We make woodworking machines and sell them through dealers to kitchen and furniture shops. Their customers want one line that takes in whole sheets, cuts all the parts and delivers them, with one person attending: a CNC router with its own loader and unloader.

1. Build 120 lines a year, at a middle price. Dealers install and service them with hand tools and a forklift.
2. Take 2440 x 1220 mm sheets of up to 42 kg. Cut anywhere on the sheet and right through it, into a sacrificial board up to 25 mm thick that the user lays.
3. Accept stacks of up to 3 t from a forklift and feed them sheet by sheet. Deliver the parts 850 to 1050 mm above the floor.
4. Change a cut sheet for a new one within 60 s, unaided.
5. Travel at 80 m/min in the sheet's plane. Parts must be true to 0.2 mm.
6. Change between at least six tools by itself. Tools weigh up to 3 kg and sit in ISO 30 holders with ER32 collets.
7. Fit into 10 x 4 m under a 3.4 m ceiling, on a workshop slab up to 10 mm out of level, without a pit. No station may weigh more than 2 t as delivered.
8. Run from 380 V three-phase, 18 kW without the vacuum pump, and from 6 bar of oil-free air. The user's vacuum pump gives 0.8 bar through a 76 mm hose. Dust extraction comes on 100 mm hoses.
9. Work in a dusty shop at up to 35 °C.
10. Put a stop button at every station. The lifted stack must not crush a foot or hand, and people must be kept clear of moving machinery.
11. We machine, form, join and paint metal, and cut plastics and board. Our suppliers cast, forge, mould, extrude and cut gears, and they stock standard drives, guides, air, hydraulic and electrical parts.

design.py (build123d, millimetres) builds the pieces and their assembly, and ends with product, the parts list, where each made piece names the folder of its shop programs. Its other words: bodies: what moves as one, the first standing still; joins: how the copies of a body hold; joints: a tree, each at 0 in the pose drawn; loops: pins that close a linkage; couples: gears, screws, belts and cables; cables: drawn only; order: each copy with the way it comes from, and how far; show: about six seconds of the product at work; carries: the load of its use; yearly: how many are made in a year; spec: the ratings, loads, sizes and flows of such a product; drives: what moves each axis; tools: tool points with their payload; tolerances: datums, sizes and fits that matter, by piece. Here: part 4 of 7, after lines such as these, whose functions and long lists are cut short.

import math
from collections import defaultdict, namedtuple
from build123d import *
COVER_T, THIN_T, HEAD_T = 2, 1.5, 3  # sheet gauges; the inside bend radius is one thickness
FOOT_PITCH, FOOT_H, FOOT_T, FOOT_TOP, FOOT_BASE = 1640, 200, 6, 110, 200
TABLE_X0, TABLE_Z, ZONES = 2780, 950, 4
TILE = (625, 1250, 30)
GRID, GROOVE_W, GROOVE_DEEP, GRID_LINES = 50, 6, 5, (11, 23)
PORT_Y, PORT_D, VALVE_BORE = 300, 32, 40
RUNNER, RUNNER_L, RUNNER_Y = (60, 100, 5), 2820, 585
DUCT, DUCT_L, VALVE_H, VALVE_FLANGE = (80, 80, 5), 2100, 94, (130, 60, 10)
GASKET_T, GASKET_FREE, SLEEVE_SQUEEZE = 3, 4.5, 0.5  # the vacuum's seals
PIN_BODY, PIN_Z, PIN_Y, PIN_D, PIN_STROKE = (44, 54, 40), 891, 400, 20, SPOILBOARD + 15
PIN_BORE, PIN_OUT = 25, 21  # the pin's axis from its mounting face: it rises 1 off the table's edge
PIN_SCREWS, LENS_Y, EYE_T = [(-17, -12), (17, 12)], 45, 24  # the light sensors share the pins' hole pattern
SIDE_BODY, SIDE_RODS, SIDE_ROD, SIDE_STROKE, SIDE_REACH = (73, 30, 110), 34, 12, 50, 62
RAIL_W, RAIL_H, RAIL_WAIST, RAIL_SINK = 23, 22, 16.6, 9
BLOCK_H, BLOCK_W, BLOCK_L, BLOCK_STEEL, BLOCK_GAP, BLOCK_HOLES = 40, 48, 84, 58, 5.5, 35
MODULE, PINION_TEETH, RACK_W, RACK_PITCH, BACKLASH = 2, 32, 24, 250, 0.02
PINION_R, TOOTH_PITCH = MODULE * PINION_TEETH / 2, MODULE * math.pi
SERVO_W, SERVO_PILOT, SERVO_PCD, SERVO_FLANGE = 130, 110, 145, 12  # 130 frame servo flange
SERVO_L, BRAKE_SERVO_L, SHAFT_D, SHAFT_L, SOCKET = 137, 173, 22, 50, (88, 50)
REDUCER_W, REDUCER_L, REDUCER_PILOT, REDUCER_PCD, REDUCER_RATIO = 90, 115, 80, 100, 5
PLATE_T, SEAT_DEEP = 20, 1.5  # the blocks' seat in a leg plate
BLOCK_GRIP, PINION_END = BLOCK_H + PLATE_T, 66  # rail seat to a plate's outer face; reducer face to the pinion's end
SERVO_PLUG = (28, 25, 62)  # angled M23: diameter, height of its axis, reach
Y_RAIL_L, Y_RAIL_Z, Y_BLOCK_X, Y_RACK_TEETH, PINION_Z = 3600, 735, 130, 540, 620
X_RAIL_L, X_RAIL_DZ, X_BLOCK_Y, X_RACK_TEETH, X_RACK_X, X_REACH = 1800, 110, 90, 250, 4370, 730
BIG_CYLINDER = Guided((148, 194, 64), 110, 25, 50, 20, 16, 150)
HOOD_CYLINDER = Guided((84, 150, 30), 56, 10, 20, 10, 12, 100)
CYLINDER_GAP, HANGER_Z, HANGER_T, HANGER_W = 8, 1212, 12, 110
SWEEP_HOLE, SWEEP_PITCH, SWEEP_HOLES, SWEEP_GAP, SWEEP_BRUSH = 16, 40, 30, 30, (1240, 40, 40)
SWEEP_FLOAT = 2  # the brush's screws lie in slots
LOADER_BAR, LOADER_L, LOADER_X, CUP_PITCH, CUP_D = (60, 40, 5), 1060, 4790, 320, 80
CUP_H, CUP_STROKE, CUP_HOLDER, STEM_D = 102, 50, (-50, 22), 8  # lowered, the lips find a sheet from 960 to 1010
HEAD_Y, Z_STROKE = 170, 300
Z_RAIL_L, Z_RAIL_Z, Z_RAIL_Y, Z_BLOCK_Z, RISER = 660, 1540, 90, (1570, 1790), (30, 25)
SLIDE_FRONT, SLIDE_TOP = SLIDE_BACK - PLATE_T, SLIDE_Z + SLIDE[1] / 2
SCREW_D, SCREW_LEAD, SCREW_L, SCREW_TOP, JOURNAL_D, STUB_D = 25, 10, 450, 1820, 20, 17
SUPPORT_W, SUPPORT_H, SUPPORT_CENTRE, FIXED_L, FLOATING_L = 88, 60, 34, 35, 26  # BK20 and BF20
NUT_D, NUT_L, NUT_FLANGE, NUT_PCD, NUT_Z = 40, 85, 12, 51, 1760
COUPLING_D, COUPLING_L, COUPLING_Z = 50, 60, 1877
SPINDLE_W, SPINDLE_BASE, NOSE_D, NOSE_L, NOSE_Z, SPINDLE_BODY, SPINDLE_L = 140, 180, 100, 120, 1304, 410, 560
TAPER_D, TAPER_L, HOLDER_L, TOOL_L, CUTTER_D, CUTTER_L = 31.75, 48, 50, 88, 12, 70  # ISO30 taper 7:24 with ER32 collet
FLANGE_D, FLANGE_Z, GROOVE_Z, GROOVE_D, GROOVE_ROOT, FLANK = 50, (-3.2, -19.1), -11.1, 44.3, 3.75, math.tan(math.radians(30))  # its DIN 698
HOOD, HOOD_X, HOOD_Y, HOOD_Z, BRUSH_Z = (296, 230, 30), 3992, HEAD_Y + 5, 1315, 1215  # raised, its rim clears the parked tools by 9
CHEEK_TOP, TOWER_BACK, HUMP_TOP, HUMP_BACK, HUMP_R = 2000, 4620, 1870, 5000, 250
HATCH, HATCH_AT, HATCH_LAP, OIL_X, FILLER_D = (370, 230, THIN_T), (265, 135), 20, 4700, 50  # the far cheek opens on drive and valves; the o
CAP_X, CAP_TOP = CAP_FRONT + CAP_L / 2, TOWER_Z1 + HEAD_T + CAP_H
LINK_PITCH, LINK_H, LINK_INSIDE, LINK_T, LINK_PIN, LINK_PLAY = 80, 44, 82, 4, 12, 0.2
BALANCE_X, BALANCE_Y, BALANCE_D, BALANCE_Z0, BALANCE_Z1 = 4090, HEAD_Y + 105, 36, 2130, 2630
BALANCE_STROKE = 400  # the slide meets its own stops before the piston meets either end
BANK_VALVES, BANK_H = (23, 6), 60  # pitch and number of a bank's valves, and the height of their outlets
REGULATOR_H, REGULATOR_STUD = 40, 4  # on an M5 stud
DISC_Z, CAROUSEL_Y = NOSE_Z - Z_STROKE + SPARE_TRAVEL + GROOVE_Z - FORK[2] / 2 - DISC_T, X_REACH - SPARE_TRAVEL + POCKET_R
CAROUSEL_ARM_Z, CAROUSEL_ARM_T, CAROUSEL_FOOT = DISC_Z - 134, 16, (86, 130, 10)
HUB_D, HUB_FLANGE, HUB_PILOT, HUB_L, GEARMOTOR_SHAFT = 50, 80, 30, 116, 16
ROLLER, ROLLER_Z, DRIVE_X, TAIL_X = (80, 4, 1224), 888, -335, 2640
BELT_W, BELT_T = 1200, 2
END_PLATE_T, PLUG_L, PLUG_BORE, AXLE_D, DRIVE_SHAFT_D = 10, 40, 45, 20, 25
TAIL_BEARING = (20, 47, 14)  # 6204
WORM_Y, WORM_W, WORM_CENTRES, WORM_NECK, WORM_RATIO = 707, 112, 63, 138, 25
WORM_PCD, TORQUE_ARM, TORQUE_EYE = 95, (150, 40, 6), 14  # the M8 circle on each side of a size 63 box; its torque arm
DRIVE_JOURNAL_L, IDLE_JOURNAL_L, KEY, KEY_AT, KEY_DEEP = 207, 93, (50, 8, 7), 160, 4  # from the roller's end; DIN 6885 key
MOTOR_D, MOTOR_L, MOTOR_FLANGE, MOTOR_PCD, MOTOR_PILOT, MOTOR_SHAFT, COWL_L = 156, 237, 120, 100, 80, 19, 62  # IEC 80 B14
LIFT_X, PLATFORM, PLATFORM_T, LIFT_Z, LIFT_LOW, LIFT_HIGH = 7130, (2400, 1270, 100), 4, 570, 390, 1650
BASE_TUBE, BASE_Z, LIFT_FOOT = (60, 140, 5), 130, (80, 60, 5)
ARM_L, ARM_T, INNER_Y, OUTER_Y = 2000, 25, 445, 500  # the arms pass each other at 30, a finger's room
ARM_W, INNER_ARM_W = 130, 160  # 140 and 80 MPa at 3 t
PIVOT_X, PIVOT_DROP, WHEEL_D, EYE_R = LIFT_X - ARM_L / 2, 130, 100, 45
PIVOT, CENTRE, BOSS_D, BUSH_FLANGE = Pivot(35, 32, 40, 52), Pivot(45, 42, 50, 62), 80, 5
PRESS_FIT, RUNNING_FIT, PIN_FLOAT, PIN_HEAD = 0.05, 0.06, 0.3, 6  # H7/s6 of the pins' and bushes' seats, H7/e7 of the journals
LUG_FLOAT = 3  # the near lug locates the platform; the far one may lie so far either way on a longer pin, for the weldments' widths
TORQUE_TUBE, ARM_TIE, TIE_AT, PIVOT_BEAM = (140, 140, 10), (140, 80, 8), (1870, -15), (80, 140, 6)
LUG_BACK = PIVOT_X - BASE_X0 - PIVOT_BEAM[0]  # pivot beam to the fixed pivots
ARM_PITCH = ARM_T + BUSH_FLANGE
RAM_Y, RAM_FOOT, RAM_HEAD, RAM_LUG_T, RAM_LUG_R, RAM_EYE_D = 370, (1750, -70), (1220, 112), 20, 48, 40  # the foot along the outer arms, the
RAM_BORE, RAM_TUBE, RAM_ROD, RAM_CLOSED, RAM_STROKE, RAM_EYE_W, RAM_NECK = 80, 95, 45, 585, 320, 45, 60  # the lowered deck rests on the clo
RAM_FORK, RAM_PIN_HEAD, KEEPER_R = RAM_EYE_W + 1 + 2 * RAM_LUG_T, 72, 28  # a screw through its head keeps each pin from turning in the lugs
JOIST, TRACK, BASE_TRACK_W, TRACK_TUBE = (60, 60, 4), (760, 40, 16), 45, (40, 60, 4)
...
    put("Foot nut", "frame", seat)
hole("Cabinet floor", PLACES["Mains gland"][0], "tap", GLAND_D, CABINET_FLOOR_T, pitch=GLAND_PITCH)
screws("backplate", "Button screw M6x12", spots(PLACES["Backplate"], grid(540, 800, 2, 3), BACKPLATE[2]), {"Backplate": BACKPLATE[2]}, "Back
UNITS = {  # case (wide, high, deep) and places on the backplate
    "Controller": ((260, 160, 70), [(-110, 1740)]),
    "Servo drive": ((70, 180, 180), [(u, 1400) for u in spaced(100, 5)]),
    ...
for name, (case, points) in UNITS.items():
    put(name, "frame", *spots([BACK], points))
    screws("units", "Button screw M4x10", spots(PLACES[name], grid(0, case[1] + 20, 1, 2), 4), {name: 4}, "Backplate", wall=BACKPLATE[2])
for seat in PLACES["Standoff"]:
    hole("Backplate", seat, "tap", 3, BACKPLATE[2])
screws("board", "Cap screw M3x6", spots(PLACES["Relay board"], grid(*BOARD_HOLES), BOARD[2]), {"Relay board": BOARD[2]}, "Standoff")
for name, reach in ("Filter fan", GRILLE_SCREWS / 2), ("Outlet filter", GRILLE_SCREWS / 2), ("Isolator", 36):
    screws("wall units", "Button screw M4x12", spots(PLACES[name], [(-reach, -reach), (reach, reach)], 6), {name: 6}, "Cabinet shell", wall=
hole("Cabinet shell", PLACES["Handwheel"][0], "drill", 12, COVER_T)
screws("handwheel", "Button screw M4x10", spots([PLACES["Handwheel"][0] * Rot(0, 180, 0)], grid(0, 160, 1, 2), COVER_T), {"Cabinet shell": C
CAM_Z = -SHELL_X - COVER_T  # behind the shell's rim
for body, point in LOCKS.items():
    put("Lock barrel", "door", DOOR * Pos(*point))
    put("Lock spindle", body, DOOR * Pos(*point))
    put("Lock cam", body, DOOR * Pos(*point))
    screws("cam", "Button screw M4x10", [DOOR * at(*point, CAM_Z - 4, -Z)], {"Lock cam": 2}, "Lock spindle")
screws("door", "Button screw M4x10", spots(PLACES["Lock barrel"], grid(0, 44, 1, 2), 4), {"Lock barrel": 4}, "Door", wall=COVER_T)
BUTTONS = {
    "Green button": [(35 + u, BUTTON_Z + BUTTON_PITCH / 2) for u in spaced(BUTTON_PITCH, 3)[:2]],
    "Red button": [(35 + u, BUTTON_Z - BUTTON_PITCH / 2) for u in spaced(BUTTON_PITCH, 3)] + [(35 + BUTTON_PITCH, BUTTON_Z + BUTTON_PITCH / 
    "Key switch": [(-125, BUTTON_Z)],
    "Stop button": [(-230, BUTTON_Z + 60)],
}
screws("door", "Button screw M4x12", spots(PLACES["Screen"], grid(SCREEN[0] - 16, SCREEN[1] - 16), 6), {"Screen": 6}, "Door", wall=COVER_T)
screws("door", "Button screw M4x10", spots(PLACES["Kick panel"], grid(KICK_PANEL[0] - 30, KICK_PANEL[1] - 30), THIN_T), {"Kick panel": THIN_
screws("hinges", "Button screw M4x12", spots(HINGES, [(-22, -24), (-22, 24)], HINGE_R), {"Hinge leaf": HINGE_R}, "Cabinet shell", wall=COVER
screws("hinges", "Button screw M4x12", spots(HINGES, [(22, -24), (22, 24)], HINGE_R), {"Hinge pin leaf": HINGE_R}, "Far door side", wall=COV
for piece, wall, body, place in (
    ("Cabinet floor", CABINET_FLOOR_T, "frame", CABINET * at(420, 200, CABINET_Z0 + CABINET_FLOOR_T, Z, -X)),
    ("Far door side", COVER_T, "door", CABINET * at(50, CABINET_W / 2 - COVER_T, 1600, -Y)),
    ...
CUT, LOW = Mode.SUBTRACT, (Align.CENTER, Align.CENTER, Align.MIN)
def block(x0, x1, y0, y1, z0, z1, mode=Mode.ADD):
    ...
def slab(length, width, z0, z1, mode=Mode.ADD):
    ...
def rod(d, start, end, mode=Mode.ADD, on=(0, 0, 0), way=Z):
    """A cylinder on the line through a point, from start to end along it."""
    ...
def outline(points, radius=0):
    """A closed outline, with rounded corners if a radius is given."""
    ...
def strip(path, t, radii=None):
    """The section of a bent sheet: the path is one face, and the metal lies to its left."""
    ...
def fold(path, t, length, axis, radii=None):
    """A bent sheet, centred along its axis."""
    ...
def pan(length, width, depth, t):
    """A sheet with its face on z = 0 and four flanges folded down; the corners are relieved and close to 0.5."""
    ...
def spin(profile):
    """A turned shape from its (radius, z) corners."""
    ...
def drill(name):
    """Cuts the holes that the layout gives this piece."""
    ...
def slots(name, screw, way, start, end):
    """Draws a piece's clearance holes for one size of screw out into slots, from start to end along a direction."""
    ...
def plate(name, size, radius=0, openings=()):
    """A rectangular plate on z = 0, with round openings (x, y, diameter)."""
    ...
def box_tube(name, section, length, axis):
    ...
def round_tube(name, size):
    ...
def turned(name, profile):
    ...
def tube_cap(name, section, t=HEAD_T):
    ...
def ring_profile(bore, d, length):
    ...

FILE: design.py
def make_pivot_beam():
    return box_tube("Pivot beam", PIVOT_BEAM, PLATFORM[1] - 2 * BASE_TUBE[0], "Y")


def make_base_end():
    return box_tube("Base end", BASE_TUBE, PLATFORM[1] - 2 * BASE_TUBE[0], "Y")


def make_base_cap():
    return tube_cap("Base cap", BASE_TUBE, FOOT_T)


def make_stack_post():
    return box_tube("Stack post", STACK_POST, LIFT_Z - LIFT_FOOT[1], "Z")


def make_base_lug():
    with BuildPart() as piece:
        block(-LUG_BACK, 0, -EYE_R, EYE_R, 0, ARM_T)
        rod(2 * EYE_R, 0, ARM_T)
        drill("Base lug")
    return piece.part


def make_track_tube():
    return box_tube("Track tube", TRACK_TUBE, TRACK[0], "X")


def make_base_track():
    return plate("Base track", (TRACK[0], BASE_TRACK_W, BASE_Z - WHEEL_D / 2 - TRACK_TUBE[1]))


def make_pack_shelf():
    return plate("Pack shelf", PACK_SHELF, 3)


def scissor_arm(name, width, start, end):
    """Of full width from start to end, and tapered to its eyes."""
    top = [(-ARM_L / 2, EYE_R), (EYE_R - ARM_L / 2, EYE_R), (start, width / 2), (end, width / 2), (ARM_L / 2 - EYE_R / 2, EYE_R), (ARM_L / 2, EYE_R)]
    with BuildPart() as piece:
        with BuildSketch():
            add(outline(top + [(u, -v) for u, v in top[::-1]]))
            with GridLocations(ARM_L, 1, 2, 1):
                Circle(EYE_R)
        extrude(amount=ARM_T)
        drill(name)
    return piece.part


def make_inner_arm():
    return scissor_arm("Inner arm", INNER_ARM_W, -100, 100)


def make_outer_arm():
    return scissor_arm("Outer arm", ARM_W, -100, TIE_AT[0] + (ARM_TIE[0] - ARM_L) / 2)


def make_torque_tube():
    return box_tube("Torque tube", TORQUE_TUBE, 2 * INNER_Y, "Z")


def make_centre_boss():
    with BuildPart() as piece:
        rod(BOSS_D, 0, ARM_T)
        drill("Centre boss")
    return piece.part


def ram_lug(name, tube, centre):
    """An eye on two faces of a tube, whose middle lies so far from it."""
    x, y, r = centre[0] - tube[0] / 2, centre[1] - tube[1] / 2, RAM_LUG_R
    along, up = (side - 2 * tube[2] for side in tube[:2])
    with BuildPart() as piece:
        with BuildSketch() as side:
            Polygon((x, y + up), (x - 20, y + up), (-r, 20), (-r, -r), (20, -r), (x + along, y - 20), (x + along, y), (x, y), align=None)
            fillet(side.vertices().sort_by_distance((-r, -r, 0))[0], r)
        extrude(amount=RAM_LUG_T)
        drill(name)
    return piece.part


def make_ram_lug():
    return ram_lug("Ram lug", TORQUE_TUBE, (RAM_HEAD[0] - ARM_L / 2, RAM_HEAD[1]))


def make_ram_bearer():
    return ram_lug("Ram bearer", ARM_TIE, (TIE_AT[0] - RAM_FOOT[0], TIE_AT[1] - RAM_FOOT[1]))


def make_arm_tie():
    return box_tube("Arm tie", ARM_TIE, 2 * OUTER_Y, "Z")


def make_platform_deck():
    with BuildPart() as piece:
        pan(*PLATFORM, PLATFORM_T)
        with BuildSketch(Plane.XZ):
            with Locations((0, -PLATFORM[2] / 2 - 5)):
                with GridLocations(560, 1, 4, 1):
                    RectangleRounded(330, 50, 10)
        extrude(amount=PLATFORM[1], both=True, mode=CUT)
        drill("Platform deck")
        for rim, length in (Plane.XZ, SAFETY_EDGE[0]), (Plane.YZ, END_EDGE_L):
            with BuildSketch(rim):
                with Locations((0, EDGE_Z - LIFT_Z)):
                    with GridLocations(length - 2 * EDGE_SCREW_IN, 1, 2, 1):
                        SlotCenterToCenter(2 * EDGE_SLOT, METRIC[4].clear)
            extrude(amount=PLATFORM[0], both=True, mode=CUT)
    return piece.part


def make_platform_beam():
    return box_tube("Platform beam", JOIST, PLATFORM[0] - 30, "X")


def make_platform_joist():
    return box_tube("Platform joist", JOIST, 2 * JOIST_Y - JOIST[0], "Y")


def make_platform_track():
    return plate("Platform track", TRACK)


def make_platform_lug():
    with BuildPart() as piece:
        block(-EYE_R, EYE_R, 0, PIVOT_DROP - PLATFORM_T - JOIST[1], 0, ARM_T)
        rod(2 * EYE_R, 0, ARM_T)
        drill("Platform lug")
    return piece.part


def pin_profile(head, shank, clip=None):
    """A headed pin from the (radius, z) corners of its shank; a clip's groove lies beyond them."""
    r, end = shank[-1]
    if clip:
        _, groove, t = CLIPS[clip]
        shank = shank[:-1] + [(r, end + 0.25), (groove / 2, end + 0.25), (groove / 2, end + t + 0.35), (r, end + t + 0.35), (r, end + 6)]
    tip = shank[-1][1] + 1
    return [(0, -PIN_HEAD), (head / 2 - 1, -PIN_HEAD), (head / 2, 1 - PIN_HEAD), (head / 2, 0), *shank, (r - 1, tip), (0, tip)]


def stepped_shank(size, seat_l, room=0):
    """The seat passes freely through the bush, which then runs on the journal."""
    journal, seat, shoulder = (size.journal - RUNNING_FIT) / 2, (size.seat + PRESS_FIT) / 2, ARM_PITCH + PIN_FLOAT + 2 * room
    return [(journal, 0), (journal, shoulder), (seat, shoulder), (seat, shoulder + seat_l)]


WHEEL_PROFILE = ring_profile(PIVOT.bush, WHEEL_D, ARM_T)
PIVOT_PIN_PROFILE = pin_profile(PIVOT.head, stepped_shank(PIVOT, ARM_T), "Pivot clip")
LONG_PIVOT_PIN_PROFILE = pin_profile(PIVOT.head, stepped_shank(PIVOT, ARM_T, LUG_FLOAT), "Pivot clip")
CENTRE_PIN_PROFILE = pin_profile(CENTRE.head, stepped_shank(CENTRE, 2 * ARM_T - 1))
RAM_PIN_PROFILE = pin_profile(RAM_PIN_HEAD, [((RAM_EYE_D - RUNNING_FIT) / 2, z) for z in (0, RAM_FORK)], "Circlip")
PROP_PIN_PROFILE = pin_profile(PROP_D + 12, [(PROP_D / 2 - 0.25, z) for z in (0, PROP_L - 1)])


def make_scissor_wheel():
    return turned("Scissor wheel", WHEEL_PROFILE)


def make_pivot_pin():
    return turned("Pivot pin", PIVOT_PIN_PROFILE)


def make_long_pivot_pin():
    return turned("Long pivot pin", LONG_PIVOT_PIN_PROFILE)


def make_centre_pin():
    return turned("Centre pin", CENTRE_PIN_PROFILE)


def make_prop_pin():
    return turned("Prop pin", PROP_PIN_PROFILE)


def make_ram_pin():
    return turned("Ram pin", RAM_PIN_PROFILE)


# ---------------------------------------------------------------- Cabinet


def make_cabinet_shell():
    half, front = CABINET_W / 2 - COVER_T, COVER_T - SHELL_D
    with BuildPart() as piece:
        extrude(strip([(front, half - 18), (front, half), (-COVER_T, half), (-COVER_T, -half), (front, -half), (front, 18 - half)], COVER_T), amount=CABINET_Z1 - CABINET_Z0 - CABINET_FLOOR_T)
        with BuildSketch(Plane((-SHELL_D / 2, 0, -CABINET_Z0 - CABINET_FLOOR_T), x_dir=-X, z_dir=Y)):
            with Locations((0, FAN_Z), (0, VENT_Z)):
                RectangleRounded(GRILLE_WAY, GRILLE_WAY, COVER_T)
            with Locations((0, ISOLATOR_Z)):
                Circle(31)
        extrude(amount=CABINET_W, mode=CUT)
        drill("Cabinet shell")
    return piece.part


def make_cabinet_floor():
    return plate("Cabinet floor", CABINET_FLOOR, 25, [(ENTRY_X - CABINET_FLOOR_X, y, GROMMETS["Entry grommet"][0]) for y in ENTRY_Y[:3]])


def make_cabinet_sill():
    return plate("Cabinet sill", SILL)


def make_tie_bar():
    return plate("Tie bar", TIE_BAR)


def make_cabinet_roof():
    with BuildPart() as piece:
        fold([(0, DOOR_Z1 - CABINET_Z1), (0, 0), (SHELL_D, 0)], COVER_T, CABINET_W, "Y")
    return piece.part


def make_backplate_bar():
    return plate("Backplate bar", BACKPLATE_BAR)


def make_backplate():
    return plate("Backplate", BACKPLATE, 3)


def make_door():
    middle, half, bend = (DOOR_Z0 + DOOR_Z1) / 2, (DOOR_Z1 - DOOR_Z0) / 2, 2 * COVER_T - DOOR_D
    with BuildPart() as piece:
        fold([(half, bend), (half, 0), (-half, 0), (-half, bend)], COVER_T, CABINET_W - 2 * COVER_T, "X", [DOOR_R - COVER_T, COVER_T])
        for s in SIDES:  # returns for the seal, between those of the sides
            fold([(s * (half - DOOR_RETURN), -DOOR_D), (s * half, -DOOR_D), (s * half, bend + 5)][::s], COVER_T, CABINET_W - 2 * DOOR_RETURN - 1, "X")
        with BuildSketch():
            with Locations((0, SCREEN_Z - middle)):
                RectangleRounded(SCREEN[0] - 36, SCREEN[1] - 36, 2)
            with Locations(*[(u, v - middle) for points in (*BUTTONS.values(), LOCKS.values()) for u, v in points]):
                Circle(BUTTON_HOLE / 2)
        extrude(amount=-COVER_T, mode=CUT)
        drill("Door")
    return piece.part


def door_side(name, path):
    with BuildPart() as piece:
        fold(path, COVER_T, DOOR_Z1 - DOOR_Z0, "Y")
        fillet(piece.edges().filter_by(Axis.Z).sort_by_distance((0, DOOR_Z1, 0))[0], DOOR_R)
        drill(name)
    return piece.part


def make_near_door_side():
    return door_side("Near door side", [(DOOR_D, COVER_T - DOOR_RETURN), (DOOR_D, COVER_T), (0, COVER_T)])


def make_far_door_side():
    return door_side("Far door side", [(0, 0), (DOOR_D, 0), (DOOR_D, DOOR_RETURN)])


def make_keyboard_box():
    with BuildPart() as piece:
        pan(*KEYBOARD_BOX, THIN_T)
        with BuildSketch():
            with Locations((0, KEYBOARD_BOX[1] / 2 - 2 * FINGER_SLOT[1])):
                SlotOverall(*FINGER_SLOT)
        extrude(amount=-THIN_T, mode=CUT)
    return piece.part


def make_kick_panel():
    u, v = LOCKS["door lock"]
    with BuildPart() as piece:
        with BuildSketch():
            RectangleRounded(*KICK_PANEL, 4)
            with Locations((KICK_PANEL[0] / 2, v - KICK_Z)):
                RectangleRounded(KICK_PANEL[0] - 2 * u + LOCK_PLATE[0] + 6, LOCK_PLATE[1] + 6, 3, mode=CUT)
        extrude(amount=THIN_T)
        drill("Kick panel")
    return piece.part


def make_relay_board():
    return plate("Relay board", BOARD)


# ---------------------------------------------------------------- Bought guides and drives


def rail_section(play=0):
    w, n, h = RAIL_W / 2 + play, RAIL_WAIST / 2 + play, RAIL_H + play
    half = [(w, 0), (w, 10), (n, 13), (n, 15), (w, 17.5), (w, h - 1), (w - 1, h)]
    return Plane.YZ * outline(half + [(-u, v) for u, v in half[::-1]])


def profile_rail(name, length):
    with BuildPart() as piece:
        extrude(rail_section(), amount=length / 2, both=True)
        drill(name)
    return piece.part


def make_y_rail():
    return profile_rail("Y rail", Y_RAIL_L)


def make_x_rail():
    return profile_rail("X rail", X_RAIL_L)


def make_z_rail():
    return profile_rail("Z rail", Z_RAIL_L)


def make_rail_block():
    with BuildPart() as piece:
        slab(BLOCK_STEEL, BLOCK_W, BLOCK_GAP, BLOCK_H)
        slab(BLOCK_L, BLOCK_W - 2, BLOCK_GAP, BLOCK_H - 2)  # end caps with wipers
        extrude(rail_section(0.05), amount=BLOCK_L, both=True, mode=CUT)
        drill("Rail block")
    return piece.part


def rack(name, teeth):
    half, slope, tip = teeth * TOOTH_PITCH / 2, math.tan(math.radians(20)), -RACK_W / 2
    root, thick = tip + 2.25 * MODULE, (TOOTH_PITCH / 2 - BACKLASH) / 2
    tooth = [(-thick - 1.25 * MODULE * slope, root), (-thick + MODULE * slope, tip), (thick - MODULE * slope, tip), (thick + 1.25 * MODULE * slope, root)]
    edge = [(x + u, v) for x in spaced(TOOTH_PITCH, teeth) for u, v in tooth]
    with BuildPart() as piece:
        extrude(Face(Wire.make_polygon([(-half, root), *edge, (half, root), (half, -tip), (-half, -tip)])), amount=RACK_W, dir=Z, clean=False)
        drill(name)
    return piece.part


def make_y_rack():
    return rack("Y rack", Y_RACK_TEETH)


def make_x_rack():
    return rack("X rack", X_RACK_TEETH)


def make_pinion():
    base, root, tip = PINION_R * math.cos(math.radians(20)), PINION_R - 1.25 * MODULE, PINION_R + MODULE

    def involute(r):
        return math.tan(math.acos(min(base / r, 1))) - math.acos(min(base / r, 1))

    def flank(r, side):
        angle = side * ((TOOTH_PITCH / 2 - BACKLASH) / 2 / PINION_R + involute(PINION_R) - involute(r))
        return r * math.cos(angle), r * math.sin(angle)

    with BuildSketch() as tooth:
        with BuildLine():
            for side in SIDES:
                ThreePointArc(flank(base, side), flank(PINION_R, side), flank(tip, side))
            Line(flank(tip, -1), flank(tip, 1))
            Polyline(flank(base, -1), flank(root - 1, -1), flank(root - 1, 1), flank(base, 1))
        make_face()
    with BuildPart() as piece:
        with BuildSketch():
            Circle(root)
            with PolarLocations(0, PINION_TEETH):
                add(tooth.sketch)
        extrude(amount=RACK_W)
        rod(SHAFT_D + 24, RACK_W, RACK_W + 14)
        rod(SHAFT_D, 0, RACK_W + 14, CUT)
        block(-3, 3, 0, SHAFT_D / 2 + 2.8, 0, RACK_W + 14, CUT)
        drill("Pinion")
    return piece.part


def make_reducer_case():
    with BuildPart() as piece:
        for width, z0, z1 in (REDUCER_W, 0, 25), (SERVO_W, 75, REDUCER_L):
            with BuildSketch(Plane.XY.offset(z0)):
                RectangleRounded(width, width, 8)
            extrude(amount=z1 - z0)
        rod(REDUCER_W - 2, 25, 75)
        rod(REDUCER_PILOT, -10, 0)
        for d, z0, z1 in (30.1, -10, REDUCER_L), (72, 35, 56), (45.1, 56, REDUCER_L), (SERVO_PILOT + 0.05, REDUCER_L - 6, REDUCER_L):
            rod(d, z0, z1, CUT)
        drill("Reducer case")
    return piece.part


def make_reducer_output():
    with BuildPart() as piece:
        rod(SHAFT_D, -PINION_END, 0)
        rod(30, RACK_W + 14 - PINION_END, 40)
        rod(70, 35.1, 55.9)  # planet carrier
        rod(17, 40, 56, CUT)
        block(-3, 3, 0, SHAFT_D / 2 + 2.5, 3 - PINION_END, 35 - PINION_END)  # key
    return piece.part


def make_reducer_input():
    with BuildPart() as piece:
        rod(16, -74, -58)  # sun wheel
        rod(45, -58, -7)
        rod(SHAFT_D, -SHAFT_L - 1, 0, CUT)
        block(0, 25, -0.75, 0.75, -35, 0, CUT)  # clamp slit
    return piece.part


def servo_case(name, length):
    with BuildPart() as piece:
        with BuildSketch():
            RectangleRounded(SERVO_W, SERVO_W, 8)
        extrude(amount=SERVO_FLANGE)
        with BuildSketch() as stator:
            Rectangle(SERVO_W - 4, SERVO_W - 4)
            chamfer(stator.vertices(), 38)
        extrude(amount=length - 30)
        rod(90, length - 30, length)  # encoder
        rod(SERVO_PILOT, -5, 0)
        rod(30, 0, SOCKET[0] - 12, on=(0, 0, SOCKET[1]), way=Y)
        rod(23, 0, SOCKET[0], on=(0, 0, SOCKET[1]), way=Y)  # keyed M23 socket for power, brake and encoder
        rod(25.1, -5, length - 10, CUT)
        rod(71, 20, 90, CUT)
        drill(name)
    return piece.part


def make_servo_case():
    return servo_case("Servo case", SERVO_L)


def make_brake_servo_case():
    return servo_case("Brake servo case", BRAKE_SERVO_L)


def make_servo_rotor(length=SERVO_L):
    with BuildPart() as piece:
        rod(SHAFT_D, -SHAFT_L, 0)
        rod(25, -5, length - 12)
        rod(70, 20.1, 89.9)
    return piece.part


def make_brake_servo_rotor():
    return make_servo_rotor(BRAKE_SERVO_L)


def make_servo_plug():
    d, high, reach = SERVO_PLUG
    with BuildPart() as piece:
        rod(d, -10, high + d / 2)
        rod(d - 4, 0, reach, on=(0, 0, high), way=X)
        rod(23, -10, 0, CUT)
    return piece.part


def make_ball_screw():
    with BuildPart() as piece:
        rod(SCREW_D, -SCREW_L, 0)
        rod(JOURNAL_D, -SCREW_L - 16, 53)
        rod(STUB_D, 53, 78)
    return piece.part


def make_ball_nut():
    with BuildPart() as piece:
        rod(62, 0, NUT_FLANGE)
        slab(48, 62, 0, NUT_FLANGE, Mode.INTERSECT)
        rod(NUT_D, NUT_FLANGE - NUT_L, 0)
        rod(SCREW_D + 0.4, -NUT_L, NUT_FLANGE, CUT)
        drill("Ball nut")
    return piece.part


def screw_support(name, length, race):
    with BuildPart() as piece:
        block(SUPPORT_CENTRE - SUPPORT_H, SUPPORT_CENTRE, -SUPPORT_W / 2, SUPPORT_W / 2, 0, length)
        rod(28.1, 0, length, CUT)
        rod(34.1, *race, CUT)
        drill(name)
    return piece.part


def make_fixed_support():
    return screw_support("Fixed support", FIXED_L, (5.95, 30.05))


def make_floating_support():
    return screw_support("Floating support", FLOATING_L, (FLOATING_L - 11, FLOATING_L - 1))


def inner_ring(bore, rim, span, race_d, race):
    with BuildPart() as piece:
        rod(rim, *span)
        rod(race_d, *race)
        rod(bore, *span, CUT)
    return piece.part


def make_fixed_inner_rings():
    return inner_ring(JOURNAL_D, 28, (0, FIXED_L + 6), 34, (6, 30))


def make_floating_inner_ring():
    return inner_ring(JOURNAL_D - 0.015, 28, (0, 12), 34, (3, 9))  # tight on its k5 journal


def make_lock_nut():
    with BuildPart() as piece:
        rod(40, 0, 11)
        slab(32, 32, 0, 11, Mode.INTERSECT)
        rod(JOURNAL_D, 0, 11, CUT)
    return piece.part


def make_coupling():
    with BuildPart() as piece:
        rod(COUPLING_D, 0, 22)
        rod(COUPLING_D - 8, 22, COUPLING_L - 22)  # disc pack
        rod(COUPLING_D, COUPLING_L - 22, COUPLING_L)
        rod(STUB_D, 0, COUPLING_L / 2, CUT)
        rod(SHAFT_D, COUPLING_L / 2, COUPLING_L, CUT)
        for z in 0, COUPLING_L - 18:
            block(0, COUPLING_D, -0.75, 0.75, z, z + 18, CUT)  # clamp slits
    return piece.part


def make_spindle_housing():
    half = SPINDLE_W / 2
    with BuildPart() as piece:
        slab(SPINDLE_W, SPINDLE_W, NOSE_L, SPINDLE_BODY)
        chamfer(piece.edges().filter_by(Axis.Z).group_by(Axis.X)[0], 14)
        block(half - 15, half, -SPINDLE_BASE / 2, SPINDLE_BASE / 2, NOSE_L, SPINDLE_BODY)
        for y in spaced(18, 5):  # cooling flutes
            block(-half, 4 - half, y - 3, y + 3, NOSE_L, SPINDLE_BODY, CUT)
        rod(NOSE_D, 6, NOSE_L)
        rod(40.1, 0, SPINDLE_BODY, CUT)
        rod(71, 170, 330, CUT)
        drill("Spindle housing")
    return piece.part


def make_spindle_head():
    """Release cylinder, fan and terminal box."""
    high = SPINDLE_L - SPINDLE_BODY
    with BuildPart() as piece:
        with BuildSketch():
            RectangleRounded(SPINDLE_W - 6, SPINDLE_W - 6, 16)
        extrude(amount=high)
        for x in spaced(14, 5):
            block(x + 16, x + 22, -45, 45, high - 4, high, CUT)
        rod(32, high, high + 20, on=(-40, -35, 0))
    return piece.part


TAPER = [(TAPER_D / 2, 0), (TAPER_D / 2 - TAPER_L * 7 / 48, TAPER_L)]
PULL_STUD = [(6.5, TAPER_L), (6.5, TAPER_L + 4), (4.5, TAPER_L + 4), (4.5, TAPER_L + 18), (6.5, TAPER_L + 19), (6.5, TAPER_L + 24), (0, TAPER_L + 24)]


def make_spindle_shaft():
    with BuildPart() as piece:
        rod(55, 0, 5.5)
        rod(40, 0, SPINDLE_BODY - 5)
        rod(70, 170.1, 329.9)
        revolve(Plane.XZ * outline([(0, 0), *TAPER, (6.5, TAPER_L), (6.5, TAPER_L + 26), (0, TAPER_L + 26)]), Axis.Z, mode=CUT)
    return piece.part


def make_tool_holder():
    r, root = FLANGE_D / 2, GROOVE_D / 2
    flank = [(root, GROOVE_ROOT / 2), (r, GROOVE_ROOT / 2 + (r - root) * FLANK)]
    groove = [(u, GROOVE_Z - v) for u, v in flank[::-1]] + [(u, GROOVE_Z + v) for u, v in flank]
    nut = [(0, -HOLDER_L), (20, -HOLDER_L), (25, 4 - HOLDER_L), (25, 23 - HOLDER_L), (20, 23 - HOLDER_L)]
    with BuildPart() as piece:
        spin([*nut, (20, FLANGE_Z[1]), (r, FLANGE_Z[1]), *groove, (r, FLANGE_Z[0]), (TAPER_D / 2, FLANGE_Z[0]), *TAPER, *PULL_STUD])
        rod(CUTTER_D, -HOLDER_L, CUTTER_L - TOOL_L, CUT)
    return piece.part


def make_cutter():
    with BuildPart() as piece:
        rod(CUTTER_D, 0, CUTTER_L)
        for s in SIDES:  # two straight flutes with raked edges
            extrude(outline([(s * 1.5, -s), (s * 7, 0), (s * 7, s * 7), (0, s * 7)]), amount=32, mode=CUT)
    return piece.part


def make_brush():
    with BuildPart() as piece:
        with BuildSketch():
            RectangleRounded(HOOD[0] - 2 * COVER_T, HOOD[1] - 2 * COVER_T, 12)
            RectangleRounded(HOOD[0] - 2 * COVER_T - 12, HOOD[1] - 2 * COVER_T - 12, 6, mode=CUT)
        extrude(amount=HOOD_Z - BRUSH_Z - 8)
        with BuildSketch():  # gaps between the tufts
            with GridLocations(20, 1, 13, 1):
                Rectangle(1.5, HOOD[1])
            with GridLocations(1, 20, 1, 10):
                Rectangle(HOOD[0], 1.5)
        extrude(amount=HOOD_Z - BRUSH_Z - HOOD[2], mode=CUT)
        drill("Brush")
    return piece.part


def make_sweep_brush():
    """Its bristles trail, so that they give way to a spoilboard; tufts close both ends of the slot."""
    length, wide, high = SWEEP_BRUSH
    with BuildPart() as piece:
        extrude(Plane.XZ * outline([(0, 0), (wide, 0), (wide, -2), (6, -2), (26, -high), (22, -high)]), amount=length / 2, both=True)
        for s in SIDES:
            extrude(Plane.XZ.offset(s * length / 2) * outline([(1 - SWEEP_GAP, 0), (0, 0), (22, -high), (1 - SWEEP_GAP, -high)]), amount=-s * 3)
        slots("Sweep brush", 5, Y, -SWEEP_FLOAT, SWEEP_FLOAT)
    return piece.part


def link_plates(inside, pins, pin_d, mode):
    """Two side plates of a drag chain, with their pins or eyes."""
    for s in SIDES:
        with BuildSketch(Plane.XY.offset(s * inside / 2)) as side:
            with Locations((LINK_PITCH / 2, 0)):
                SlotCenterToCenter(LINK_PITCH, LINK_H)
        extrude(side.sketch, amount=s * LINK_T)
        for x in pins:
            rod(pin_d, inside / 2, inside / 2 + 2 * LINK_T + LINK_PLAY, mode, (x, 0, 0), s * Z)
        block(LINK_PITCH / 2 - 10, LINK_PITCH / 2 + 10, s * LINK_H / 2, s * (LINK_H / 2 - LINK_T), -inside / 2, inside / 2)


def make_inner_link():
    with BuildPart() as piece:
        link_plates(LINK_INSIDE, (0, LINK_PITCH), LINK_PIN - LINK_PLAY, Mode.ADD)
    return piece.part


def make_outer_link():
    with BuildPart() as piece:
        link_plates(LINK_INSIDE + 2 * (LINK_T + LINK_PLAY), (0, LINK_PITCH), LINK_PIN, CUT)
    return piece.part


def make_chain_end():
    with BuildPart() as piece:
        link_plates(LINK_INSIDE, (0,), LINK_PIN - LINK_PLAY, Mode.ADD)
        block(LINK_PITCH / 2, LINK_PITCH, -LINK_H / 2, LINK_T - LINK_H / 2, -LINK_INSIDE / 2, LINK_INSIDE / 2)
        drill("Chain end")
    return piece.part


def make_carousel_motor():
    with BuildPart() as piece:
        for z0, z1 in (-25, 0), (-190, -60):
            with BuildSketch(Plane.XY.offset(z0)):
                RectangleRounded(62, 62, 5)
            extrude(amount=z1 - z0)
        rod(58, -60, -25)
        rod(40, 0, 5)
        rod(22.1, -50, 5, CUT)
        rod(45, -50, -30, CUT)
        drill("Carousel motor")
    return piece.part


def make_carousel_shaft():
    shoulder = DISC_Z - HUB_L - CAROUSEL_ARM_Z
    with BuildPart() as piece:
        rod(44, -49.9, -30.1)
        rod(22, -40, shoulder)
        rod(GEARMOTOR_SHAFT, shoulder, shoulder + 36)
        block(GEARMOTOR_SHAFT / 2 - 1, 10, -8, 8, shoulder + 6, shoulder + 36, CUT)
    return piece.part

def make_worm_case():
    axis = (WORM_CENTRES, 0, WORM_W / 2)
    with BuildPart() as piece:
        extrude(outline([(-75, -80), (105, -80), (105, 82), (-75, 82)], 10), amount=WORM_W - 6)
        for y0, y1 in (-50, -4), (4, 68):  # pockets between the ribs
            block(-75, -63, y0, y1, 12, WORM_W - 18, CUT)
            block(66, 97, y0, y1, WORM_W - 18, WORM_W, CUT)
        for x0, x1 in (-60, -4), (4, 35):
            block(x0, x1, 70, 82, 12, WORM_W - 18, CUT)
        rod(64, -WORM_NECK, -80, on=axis, way=Y)
        rod(MOTOR_FLANGE, -WORM_NECK, 10 - WORM_NECK, on=axis, way=Y)
        for d, y0, y1 in (MOTOR_PILOT + 0.05, -WORM_NECK, 3.5 - WORM_NECK), (36.1, -WORM_NECK, 60.1 - WORM_NECK), (25.1, -WORM_NECK, 66), (40.1, -68.1, -53.9):
            rod(d, y0, y1, CUT, axis, Y)
        rod(45.1, 0, WORM_W, CUT)
        rod(104, WORM_W / 2 - 12.1, WORM_W / 2 + 12.1, CUT)
        drill("Worm case")
    return piece.part


def make_worm_cover():
    with BuildPart() as piece:
        with BuildSketch():
            Circle(48)
            with PolarLocations(WORM_PCD / 2, 8):
                Circle(10)
                Circle(4, mode=CUT)
            Circle(33, mode=CUT)
        extrude(amount=6)
    return piece.part


def make_torque_arm():
    reach, wide, t = TORQUE_ARM
    with BuildPart() as piece:
        rod(WORM_PCD + 20, -t, 0)
        block(0, reach, -wide / 2, wide / 2, -t, 0)
        rod(wide + 4, -TORQUE_EYE, 0, on=(reach, 0, 0))
        rod(WORM_PCD - 25, -t, 0, CUT)
        drill("Torque arm")
    return piece.part


def make_worm_wheel():
    with BuildPart() as piece:
        rod(45, 0, WORM_W)
        rod(100, WORM_W / 2 - 12, WORM_W / 2 + 12)
        rod(DRIVE_SHAFT_D, 0, WORM_W, CUT)
        block(-KEY[1] / 2, KEY[1] / 2, 0, DRIVE_SHAFT_D / 2 + 3.3, 0, WORM_W, CUT)
    return piece.part


def make_worm():
    with BuildPart() as piece:
        rod(36, 4, 60)
        rod(25, 60, WORM_NECK + 65)
        rod(40, WORM_NECK - 68, WORM_NECK - 54)  # thrust bearing
        rod(MOTOR_SHAFT, 0, 42, CUT)
        block(-3, 3, 0, 12.3, 0, 42, CUT)
    return piece.part


def make_belt_motor():
    back = COWL_L - MOTOR_L
    with BuildPart() as piece:
        with BuildSketch(Plane.XY.offset(back)):
            Circle(MOTOR_D / 2 - 10)
            with PolarLocations(MOTOR_D / 2 - 7, 28):
                Rectangle(14, 3)
        extrude(amount=-back - 40)
        rod(MOTOR_D - 6, -42, -24)
        rod(MOTOR_FLANGE, -24, 0)
        rod(MOTOR_PILOT, 0, 3)
        block(-49, 49, 55, 116, -150, -52)  # terminal box
        block(-51, 51, 116, 124, -152, -50)
        block(-26, 26, -MOTOR_D / 2 - 1, -60, -165, -60)  # rating plate
        rod(20.1, back, 3, CUT)
        rod(71, -150, -50, CUT)
        drill("Belt motor")
    return piece.part


def make_belt_motor_cowl():
    r = MOTOR_D / 2
    with BuildPart() as piece:
        spin([(0, 0), (r - 18, 0), (r, 24), (r, COWL_L), (r - 3, COWL_L), (r - 3, 25), (r - 19, 2), (0, 2)])
        for y in spaced(14, 6):
            block(-38, 38, y - 4, y + 4, 0, 2, CUT)
    return piece.part


def make_belt_motor_rotor():
    with BuildPart() as piece:
        rod(MOTOR_SHAFT, 0, 40)
        block(-3, 3, 0, 12, 6, 36)
        rod(20, 20 - MOTOR_L, 0)
        rod(70, -149.9, -50.1)
        slab(110, 3, 20 - MOTOR_L, 45 - MOTOR_L)  # fan
        slab(3, 110, 20 - MOTOR_L, 45 - MOTOR_L)
    return piece.part


def make_bearing_housing():
    with BuildPart() as piece:
        extrude(outline([(-65, -12), (0, -38), (65, -12), (65, 12), (0, 38), (-65, 12)], 14), amount=14)
        rod(66, 0, 27)
        rod(34.1, 0, 27, CUT)
        rod(44.1, 7.9, 24.1, CUT)
        drill("Bearing housing")
    return piece.part


def make_bearing_insert():
    with BuildPart() as piece:
        add(inner_ring(DRIVE_SHAFT_D, 34, (2, 36), 44, (8, 24)))
        drill("Bearing insert")
    return piece.part


def make_tail_outer_ring():
    with BuildPart() as piece:
        rod(TAIL_BEARING[1], 0, TAIL_BEARING[2])
        rod(28.8, 0, TAIL_BEARING[2], CUT)
    return piece.part


def make_tail_inner_ring():
    with BuildPart() as piece:
        rod(28.6, 0, TAIL_BEARING[2])
        rod(TAIL_BEARING[0], 0, TAIL_BEARING[2], CUT)
    return piece.part


def make_belt():
    with BuildPart() as piece:
        with BuildSketch():
            SlotCenterToCenter(TAIL_X - DRIVE_X, ROLLER[0] + 2 * BELT_T)
            SlotCenterToCenter(TAIL_X - DRIVE_X, ROLLER[0], mode=CUT)
        extrude(amount=BELT_W / 2, both=True)
    return piece.part


# ---------------------------------------------------------------- Bought air, vacuum and oil units


def guided_body(name, size):
    wide, long, thick = size.body
    with BuildPart() as piece:
        block(-wide / 2, wide / 2, 0, long, 0, thick)
        chamfer(piece.edges().filter_by(Axis.Y), 2)
        rod(size.bore, 12, 32 + size.stroke, CUT, (0, 0, thick / 2), Y)
        rod(size.rod + 0.1, 0, 12, CUT, (0, 0, thick / 2), Y)
        for s in SIDES:
            rod(size.guide + 0.1, 0, long, CUT, (s * size.span / 2, 0, thick / 2), Y)
        drill(name)
    return piece.part


def guided_rod(name, size):
    wide, _, thick = size.body
    with BuildPart() as piece:
        block(1 - wide / 2, wide / 2 - 1, -CYLINDER_GAP - size.plate, -CYLINDER_GAP, 2, thick - 2)
        rod(size.rod, -CYLINDER_GAP, 12 + size.stroke, on=(0, 0, thick / 2), way=Y)
        rod(size.bore - 0.1, 12 + size.stroke, 32 + size.stroke, on=(0, 0, thick / 2), way=Y)
        for s in SIDES:
            rod(size.guide, -CYLINDER_GAP, size.stroke + 80, on=(s * size.span / 2, 0, thick / 2), way=Y)
        drill(name)
    return piece.part


def make_guided_cylinder():
    return guided_body("Guided cylinder", BIG_CYLINDER)


def make_guided_rod():
    return guided_rod("Guided rod", BIG_CYLINDER)


def make_hood_cylinder():
    return guided_body("Hood cylinder", HOOD_CYLINDER)


def make_hood_rod():
    return guided_rod("Hood rod", HOOD_CYLINDER)


PIN_LOW = -41  # the piston's underside


def make_pin_cylinder():
    with BuildPart() as piece:
        slab(*PIN_BODY[:2], 0, PIN_BODY[2])
        rod(PIN_BORE + 6, PIN_LOW - 5, 0, on=(0, 0, PIN_OUT), way=Y)
        rod(PIN_BORE, PIN_LOW, PIN_LOW + 12 + PIN_STROKE, CUT, (0, 0, PIN_OUT), Y)
        rod(PIN_D + 0.1, 0, PIN_BODY[1], CUT, (0, 0, PIN_OUT), Y)
        drill("Pin cylinder")
    return piece.part


def make_locating_pin():
    with BuildPart() as piece:
        rod(PIN_BORE - 0.1, PIN_LOW, PIN_LOW + 12, on=(0, 0, PIN_OUT), way=Y)
        rod(PIN_D, PIN_LOW, TABLE_Z - 4 - PIN_Z, on=(0, 0, PIN_OUT), way=Y)
        chamfer(piece.edges().group_by(Axis.Y)[-1], 1)
    return piece.part


SIDE_PISTON = (56, 22, -RUNNER[0] - 35, -RUNNER[0] - 20)


def make_side_cylinder():
    wide, high, long = SIDE_BODY
    with BuildPart() as piece:
        slab(wide, high, -RUNNER[0] - long, -RUNNER[0])
        slab(wide + 32, high, -RUNNER[0] - 6, -RUNNER[0])
        slab(SIDE_PISTON[0] + 0.2, SIDE_PISTON[1] + 0.2, SIDE_PISTON[2] - SIDE_STROKE, SIDE_PISTON[3], CUT)
        for x in spaced(SIDE_RODS, 2):
            rod(SIDE_ROD + 0.1, SIDE_PISTON[3], 0, CUT, (x, 0, 0))
        drill("Side cylinder")
    return piece.part


def make_side_rods():
    with BuildPart() as piece:
        slab(*SIDE_PISTON)
        for x in spaced(SIDE_RODS, 2):
            rod(SIDE_ROD, SIDE_PISTON[3], SIDE_REACH, on=(x, 0, 0))
        drill("Side rods")
    return piece.part


BALANCE_BORE_TOP = BALANCE_Z1 - 30
PISTON_TOP = BALANCE_BORE_TOP - (BALANCE_STROKE - Z_STROKE) / 2


def make_balance_cylinder():
    with BuildPart() as piece:
        rod(BALANCE_D, BALANCE_Z0 - CAP_TOP, BALANCE_Z1 - CAP_TOP)
        slab(72, 42, 0, 8)
        rod(32, BALANCE_BORE_TOP - 20 - BALANCE_STROKE - CAP_TOP, BALANCE_BORE_TOP - CAP_TOP, CUT)
        rod(12.1, BALANCE_Z0 - CAP_TOP, 0, CUT)
        drill("Balance cylinder")
    return piece.part


def make_balance_rod():
    top = PISTON_TOP - SLIDE_TOP - PLATE_T
    with BuildPart() as piece:
        rod(10, -18, 0)
        rod(12, 0, top)
        rod(31.9, top - 20, top)
    return piece.part


def make_cup_holder():
    """Its light spring lies inside"""
    with BuildPart() as piece:
        rod(16, *CUP_HOLDER)
        with BuildSketch():
            RegularPolygon(11, 6, major_radius=False)
        extrude(amount=8)
        rod(STEM_D + 0.1, *CUP_HOLDER, CUT)
    return piece.part


def make_suction_cup():
    """A flat cup on a hollow stem, which slides in its holder between a head and a collar."""
    head, collar, r = CUP_HOLDER[0], CUP_HOLDER[1] + CUP_STROKE, STEM_D / 2
    stem = [(2.5, head - 10), (7, head - 10), (7, head), (r, head), (r, collar), (12, collar)]
    with BuildPart() as piece:
        spin([*stem, (12, CUP_H - 13), (CUP_D / 2, CUP_H - 2), (CUP_D / 2, CUP_H), (CUP_D / 2 - 3, CUP_H), (2.5, CUP_H - 7)])
    return piece.part


def make_ejector():
    with BuildPart() as piece:
        rod(10, -8, 0)
        slab(24, 24, 0, 30)
        rod(16, -35, 35, on=(0, 0, 20), way=X)
        rod(5, 20, 30, CUT)
        rod(4, -35, 35, CUT, (0, 0, 20), X)
    return piece.part


def make_vacuum_valve():
    length, width, t = VALVE_FLANGE
    with BuildPart() as piece:
        slab(length, width, 0, t)
        slab(width, length, VALVE_H - t, VALVE_H)
        rod(58, t, VALVE_H - t)
        rod(36, 0, 85, on=(0, 0, VALVE_H / 2), way=(X + Y).normalized())  # coil
        rod(VALVE_BORE - 4, 0, VALVE_H, CUT)
        drill("Vacuum valve")
    return piece.part


def make_valve_gasket():
    """Drawn at its free thickness."""
    with BuildPart() as piece:
        with BuildSketch(Plane.XY.offset(GASKET_T / 2)):
            Rectangle(*VALVE_FLANGE[:2])
            Circle(VALVE_BORE / 2, mode=CUT)
            with Locations(*[bore.at[:2] for bore in HOLES["Valve gasket"]]):
                Circle(METRIC[5].clear / 2, mode=CUT)
        extrude(amount=GASKET_FREE / 2, both=True)
    return piece.part


def make_port_sleeve():
    """Seals a tile's port to its plenum; drawn at its free size."""
    return round_tube("Port sleeve", (PORT_D + 2 * SLEEVE_SQUEEZE, 3.5, TILE[2] - GROOVE_DEEP + RUNNER[2] + 2))


def make_valve_bank():
    with BuildPart() as piece:
        slab(180, 60, 0, 4)
        slab(144, 60, 4, 28)
        for x in spaced(*BANK_VALVES):
            block(x - 10, x + 10, -35, 60, 28, BANK_H)
        drill("Valve bank")
    return piece.part


def make_air_unit():
    with BuildPart() as piece:
        slab(140, 40, 0, 4)
        slab(104, 40, 4, 56)
        for s in SIDES:
            rod(42, -100, -20, on=(s * 26, 0, 30), way=Y)
        rod(32, 20, 65, on=(-26, 0, 30), way=Y)
        rod(38, 56, 76, on=(-26, 0, 0))
        drill("Air unit")
    return piece.part


def make_seal_regulator():
    with BuildPart() as piece:
        rod(5, -REGULATOR_STUD, 0)
        rod(11, 0, REGULATOR_H)
        slab(15, 15, 10, 30)
        rod(12, -28, 0, on=(0, 0, REGULATOR_H / 2), way=Y)  # setting knob
        rod(2.5, -REGULATOR_STUD, REGULATOR_H, CUT)
    return piece.part


def make_oil_pump():
    with BuildPart() as piece:
        slab(100, 200, 0, 4)
        slab(100, 160, 4, 130)
        slab(90, 120, 130, 190)
        rod(FILLER_D - 10, 190, HUMP_TOP - SHELF_TOP)
        rod(FILLER_D - 4, HUMP_TOP - SHELF_TOP - 5, HUMP_TOP - SHELF_TOP + 15)  # filler cap
        drill("Oil pump")
    return piece.part


def make_power_pack():
    with BuildPart() as piece:
        slab(260, 120, 0, 8)
        slab(150, 80, 8, 190)  # pump and valve block
        block(-100, 100, -320, -40, 12, 212)  # tank
        rod(180, 40, 320, on=(0, 0, 110), way=Y)
        block(-45, 45, 90, 180, 190, 235)
        drill("Power pack")
    return piece.part


def ram_eye(way):
    rod(2 * RAM_EYE_D, -RAM_EYE_W / 2, RAM_EYE_W / 2)
    block(0, way * RAM_NECK, -30, 30, -RAM_EYE_W / 2, RAM_EYE_W / 2)
    rod(6, 0, RAM_EYE_D + 8, way=Y)  # greases the eye's bronze bush
    rod(RAM_EYE_D, -RAM_EYE_W, RAM_EYE_W, CUT)


def make_ram_barrel():
    with BuildPart() as piece:
        ram_eye(1)
        rod(RAM_TUBE, RAM_NECK, RAM_CLOSED - RAM_NECK, way=X)
        rod(32, 0, 62, on=(100, 0, 0), way=Y)  # port with rupture valve
        rod(RAM_BORE, 90, 160 + RAM_STROKE, CUT, way=X)
        rod(RAM_ROD + 0.1, 160 + RAM_STROKE, RAM_CLOSED, CUT, way=X)
    return piece.part


def make_ram_rod():
    with BuildPart() as piece:
        ram_eye(-1)
        rod(RAM_ROD, 90 - RAM_CLOSED, -RAM_NECK, way=X)
        rod(RAM_BORE - 0.1, 90 - RAM_CLOSED, 160 - RAM_CLOSED, way=X)
    return piece.part


# ---------------------------------------------------------------- Bought electrics


def cabinet_unit(name):
    """A case with two mounting ears, vents and a terminal strip."""
    wide, high, deep = UNITS[name][0]
    with BuildPart() as piece:
        slab(wide, high, 0, deep)
        slab(30, high + 36, 0, 4)
        block(6 - wide / 2, wide / 2 - 6, 4 - high / 2, 22 - high / 2, deep, deep + 12)
        for y in spaced(8, 4):
            block(8 - wide / 2, wide / 2 - 8, high / 4 + y - 1.5, high / 4 + y + 1.5, deep - 2, deep, CUT)
        drill(name)
    return piece.part


def make_controller():
    return cabinet_unit("Controller")


def make_servo_drive():
    return cabinet_unit("Servo drive")


def make_inverter():
    return cabinet_unit("Inverter")


def make_power_supply():
    return cabinet_unit("Power supply")


def make_safety_relay():
    return cabinet_unit("Safety relay")


def make_contactor():
    return cabinet_unit("Contactor")


def make_line_filter():
    return cabinet_unit("Line filter")


def make_breaker():
    return cabinet_unit("Breaker")


def make_branch_breaker():
    return cabinet_unit("Branch breaker")


def make_earth_terminal():
    return cabinet_unit("Earth terminal")


def wall_grille(name, deep):
    with BuildPart() as piece:
        slab(GRILLE, GRILLE, 0, 6)
        slab(GRILLE_WAY - 2, GRILLE_WAY - 2, -deep, 0)
        slab(GRILLE_WAY - 8, GRILLE_WAY - 8, -deep, 0, CUT)
        for y in spaced(12, 17):
            block(-100, 100, y - 3, y + 3, 0, 6, CUT)
        drill(name)
    return piece.part


def make_filter_fan():
    return wall_grille("Filter fan", FAN_DEEP)


def make_outlet_filter():
    return wall_grille("Outlet filter", 15)


def make_isolator():
    with BuildPart() as piece:
        slab(88, 88, 0, 6)
        rod(60, -70, 14)
        slab(14, 58, 14, 36)
        drill("Isolator")
    return piece.part

def make_handwheel():
    with BuildPart() as piece:
        with BuildSketch():
            RectangleRounded(76, 240, 18)
        extrude(amount=36)
        rod(60, 36, 52, on=(0, 60, 0))
        drill("Handwheel")
    return piece.part


def make_screen():
    with BuildPart() as piece:
        slab(*SCREEN[:2], 0, 6)
        slab(SCREEN[0] - 40, SCREEN[1] - 40, -SCREEN[2], 0)
        slab(SCREEN[0] - 50, SCREEN[1] - 50, 4, 6, CUT)
        drill("Screen")
    return piece.part


def panel_device(head):
    """A 22 mm operator: threaded barrel, bezel and a head of (radius, z) corners."""
    with BuildPart() as piece:
        spin([(0, -20), (11, -20), (11, 0), (18, 0), (18, 7), *head])
    return piece.part


def make_green_button():
    return panel_device([(14, 7), (14, 12), (0, 12)])


def make_red_button():
    return make_green_button()


def make_key_switch():
    with BuildPart() as piece:
        add(make_green_button())
        slab(3, 20, 12, 34)
    return piece.part


MUSHROOM = [(10, 7), (10, 18), (20, 18), (20, 26), (14, 31), (0, 32)]


def make_stop_button():
    return panel_device(MUSHROOM)


def make_contact_block():
    with BuildPart() as piece:
        slab(30, 42, -48, 0)
        rod(22, -20, 0, CUT)
    return piece.part


def make_stop_station():
    with BuildPart() as piece:
        slab(108, 38, 0, 5)
        slab(70, 38, 5, 50)
        drill("Stop station")
    return piece.part


def make_stop_station_head():
    return turned("Stop station head", [(0, 0), (15, 0), (15, 7), *MUSHROOM])


def safety_edge(name, length):
    _, high, thick = SAFETY_EDGE
    with BuildPart() as piece:
        block(-length / 2, length / 2, 9 - high, 9, -thick, 0)
        fillet(piece.edges().filter_by(Axis.X).group_by(Axis.Y)[0], 6)
        drill(name)
    return piece.part


def make_safety_edge():
    return safety_edge("Safety edge", SAFETY_EDGE[0])


def make_end_safety_edge():
    return safety_edge("End safety edge", END_EDGE_L)


def make_junction_box():
    with BuildPart() as piece:
        slab(280, 40, 0, 4)
        slab(240, 130, 0, 100)
        slab(244, 134, 100, 112)
        drill("Junction box")
    return piece.part


def make_home_switch():
    with BuildPart() as piece:
        rod(12, 0, 50)
        rod(10, 50, 60)
    return piece.part


def light_sensor(name, lens_z):
    with BuildPart() as piece:
        block(-PIN_BODY[0] / 2, PIN_BODY[0] / 2, -22, LENS_Y + 8, 0, EYE_T)
        rod(12, lens_z, lens_z + 2, on=(0, LENS_Y, 0))
        drill(name)
    return piece.part


def make_photocell():
    return light_sensor("Photocell", -2)


def make_stack_sensor():
    """Looks at the stack's side: the lift rises until the top sheet covers the lower one."""
    return light_sensor("Stack sensor", EYE_T)


def make_reflector():
    return light_sensor("Reflector", -2)


def make_mains_gland():
    with BuildPart() as piece:
        with BuildSketch(Plane.XY, Plane.XY.offset(16)):
            RegularPolygon(18, 6, major_radius=False)
        extrude(amount=8)
        spin([(0, -10), (GLAND_D / 2, -10), (GLAND_D / 2, 16), (17.5, 16), (17.5, 28), (13, 34), (0, 34)])
        rod(20, -10, 34, CUT)
    return piece.part


def make_earth_tag():
    with BuildPart() as piece:
        rod(9.5, 0, TAG_T)
        block(0, 12, -4.75, 4.75, 0, TAG_T)
        rod(5.5, 10, 18, on=(0, 0, 2.8), way=X)
        rod(3.8, 12, 18, CUT, (0, 0, 2.8), X)
        drill("Earth tag")
    return piece.part


def make_toothed_washer():
    with BuildPart() as piece:
        rod(LOCK_WASHER[1], 0, LOCK_WASHER[2])
        rod(LOCK_WASHER[0], 0, LOCK_WASHER[2], CUT)
    return piece.part


def make_tool_setter():
    with BuildPart() as piece:
        slab(*PIN_BODY[:2], 0, PIN_BODY[2])
        rod(20, 0, TABLE_Z - 5 - PIN_Z, on=(0, 0, 26), way=Y)
        drill("Tool setter")
    return piece.part


def hinge_leaf(name, side, knuckles):
    axis = (0, 0, HINGE_R + 3)
    with BuildPart() as piece:
        block(side * (HINGE_R + 1), side * 36, -38, 38, 0, HINGE_R)
        for y0, y1 in knuckles:
            rod(2 * HINGE_R, y0, y1, on=axis, way=Y)
            block(side * 2, side * 10, y0, y1, 0, HINGE_R + 1)
        rod(6 if side > 0 else 6.1, -38, 38, Mode.ADD if side > 0 else CUT, axis, Y)
        block(side * 31, side * 36, -10, 10, HINGE_R, HINGE_R + 3)  # stop
        drill(name)
    return piece.part


def make_hinge_leaf():
    return hinge_leaf("Hinge leaf", -1, [(-38, -15.1), (15.1, 38)])


def make_hinge_pin_leaf():
    return hinge_leaf("Hinge pin leaf", 1, [(-15, 15)])


def make_lock_barrel():
    with BuildPart() as piece:
        slab(*LOCK_PLATE, 0, 4)
        rod(LOCK_D, CAM_Z + 0.1, 0)
        rod(10.1, CAM_Z, 4, CUT)
        drill("Lock barrel")
    return piece.part
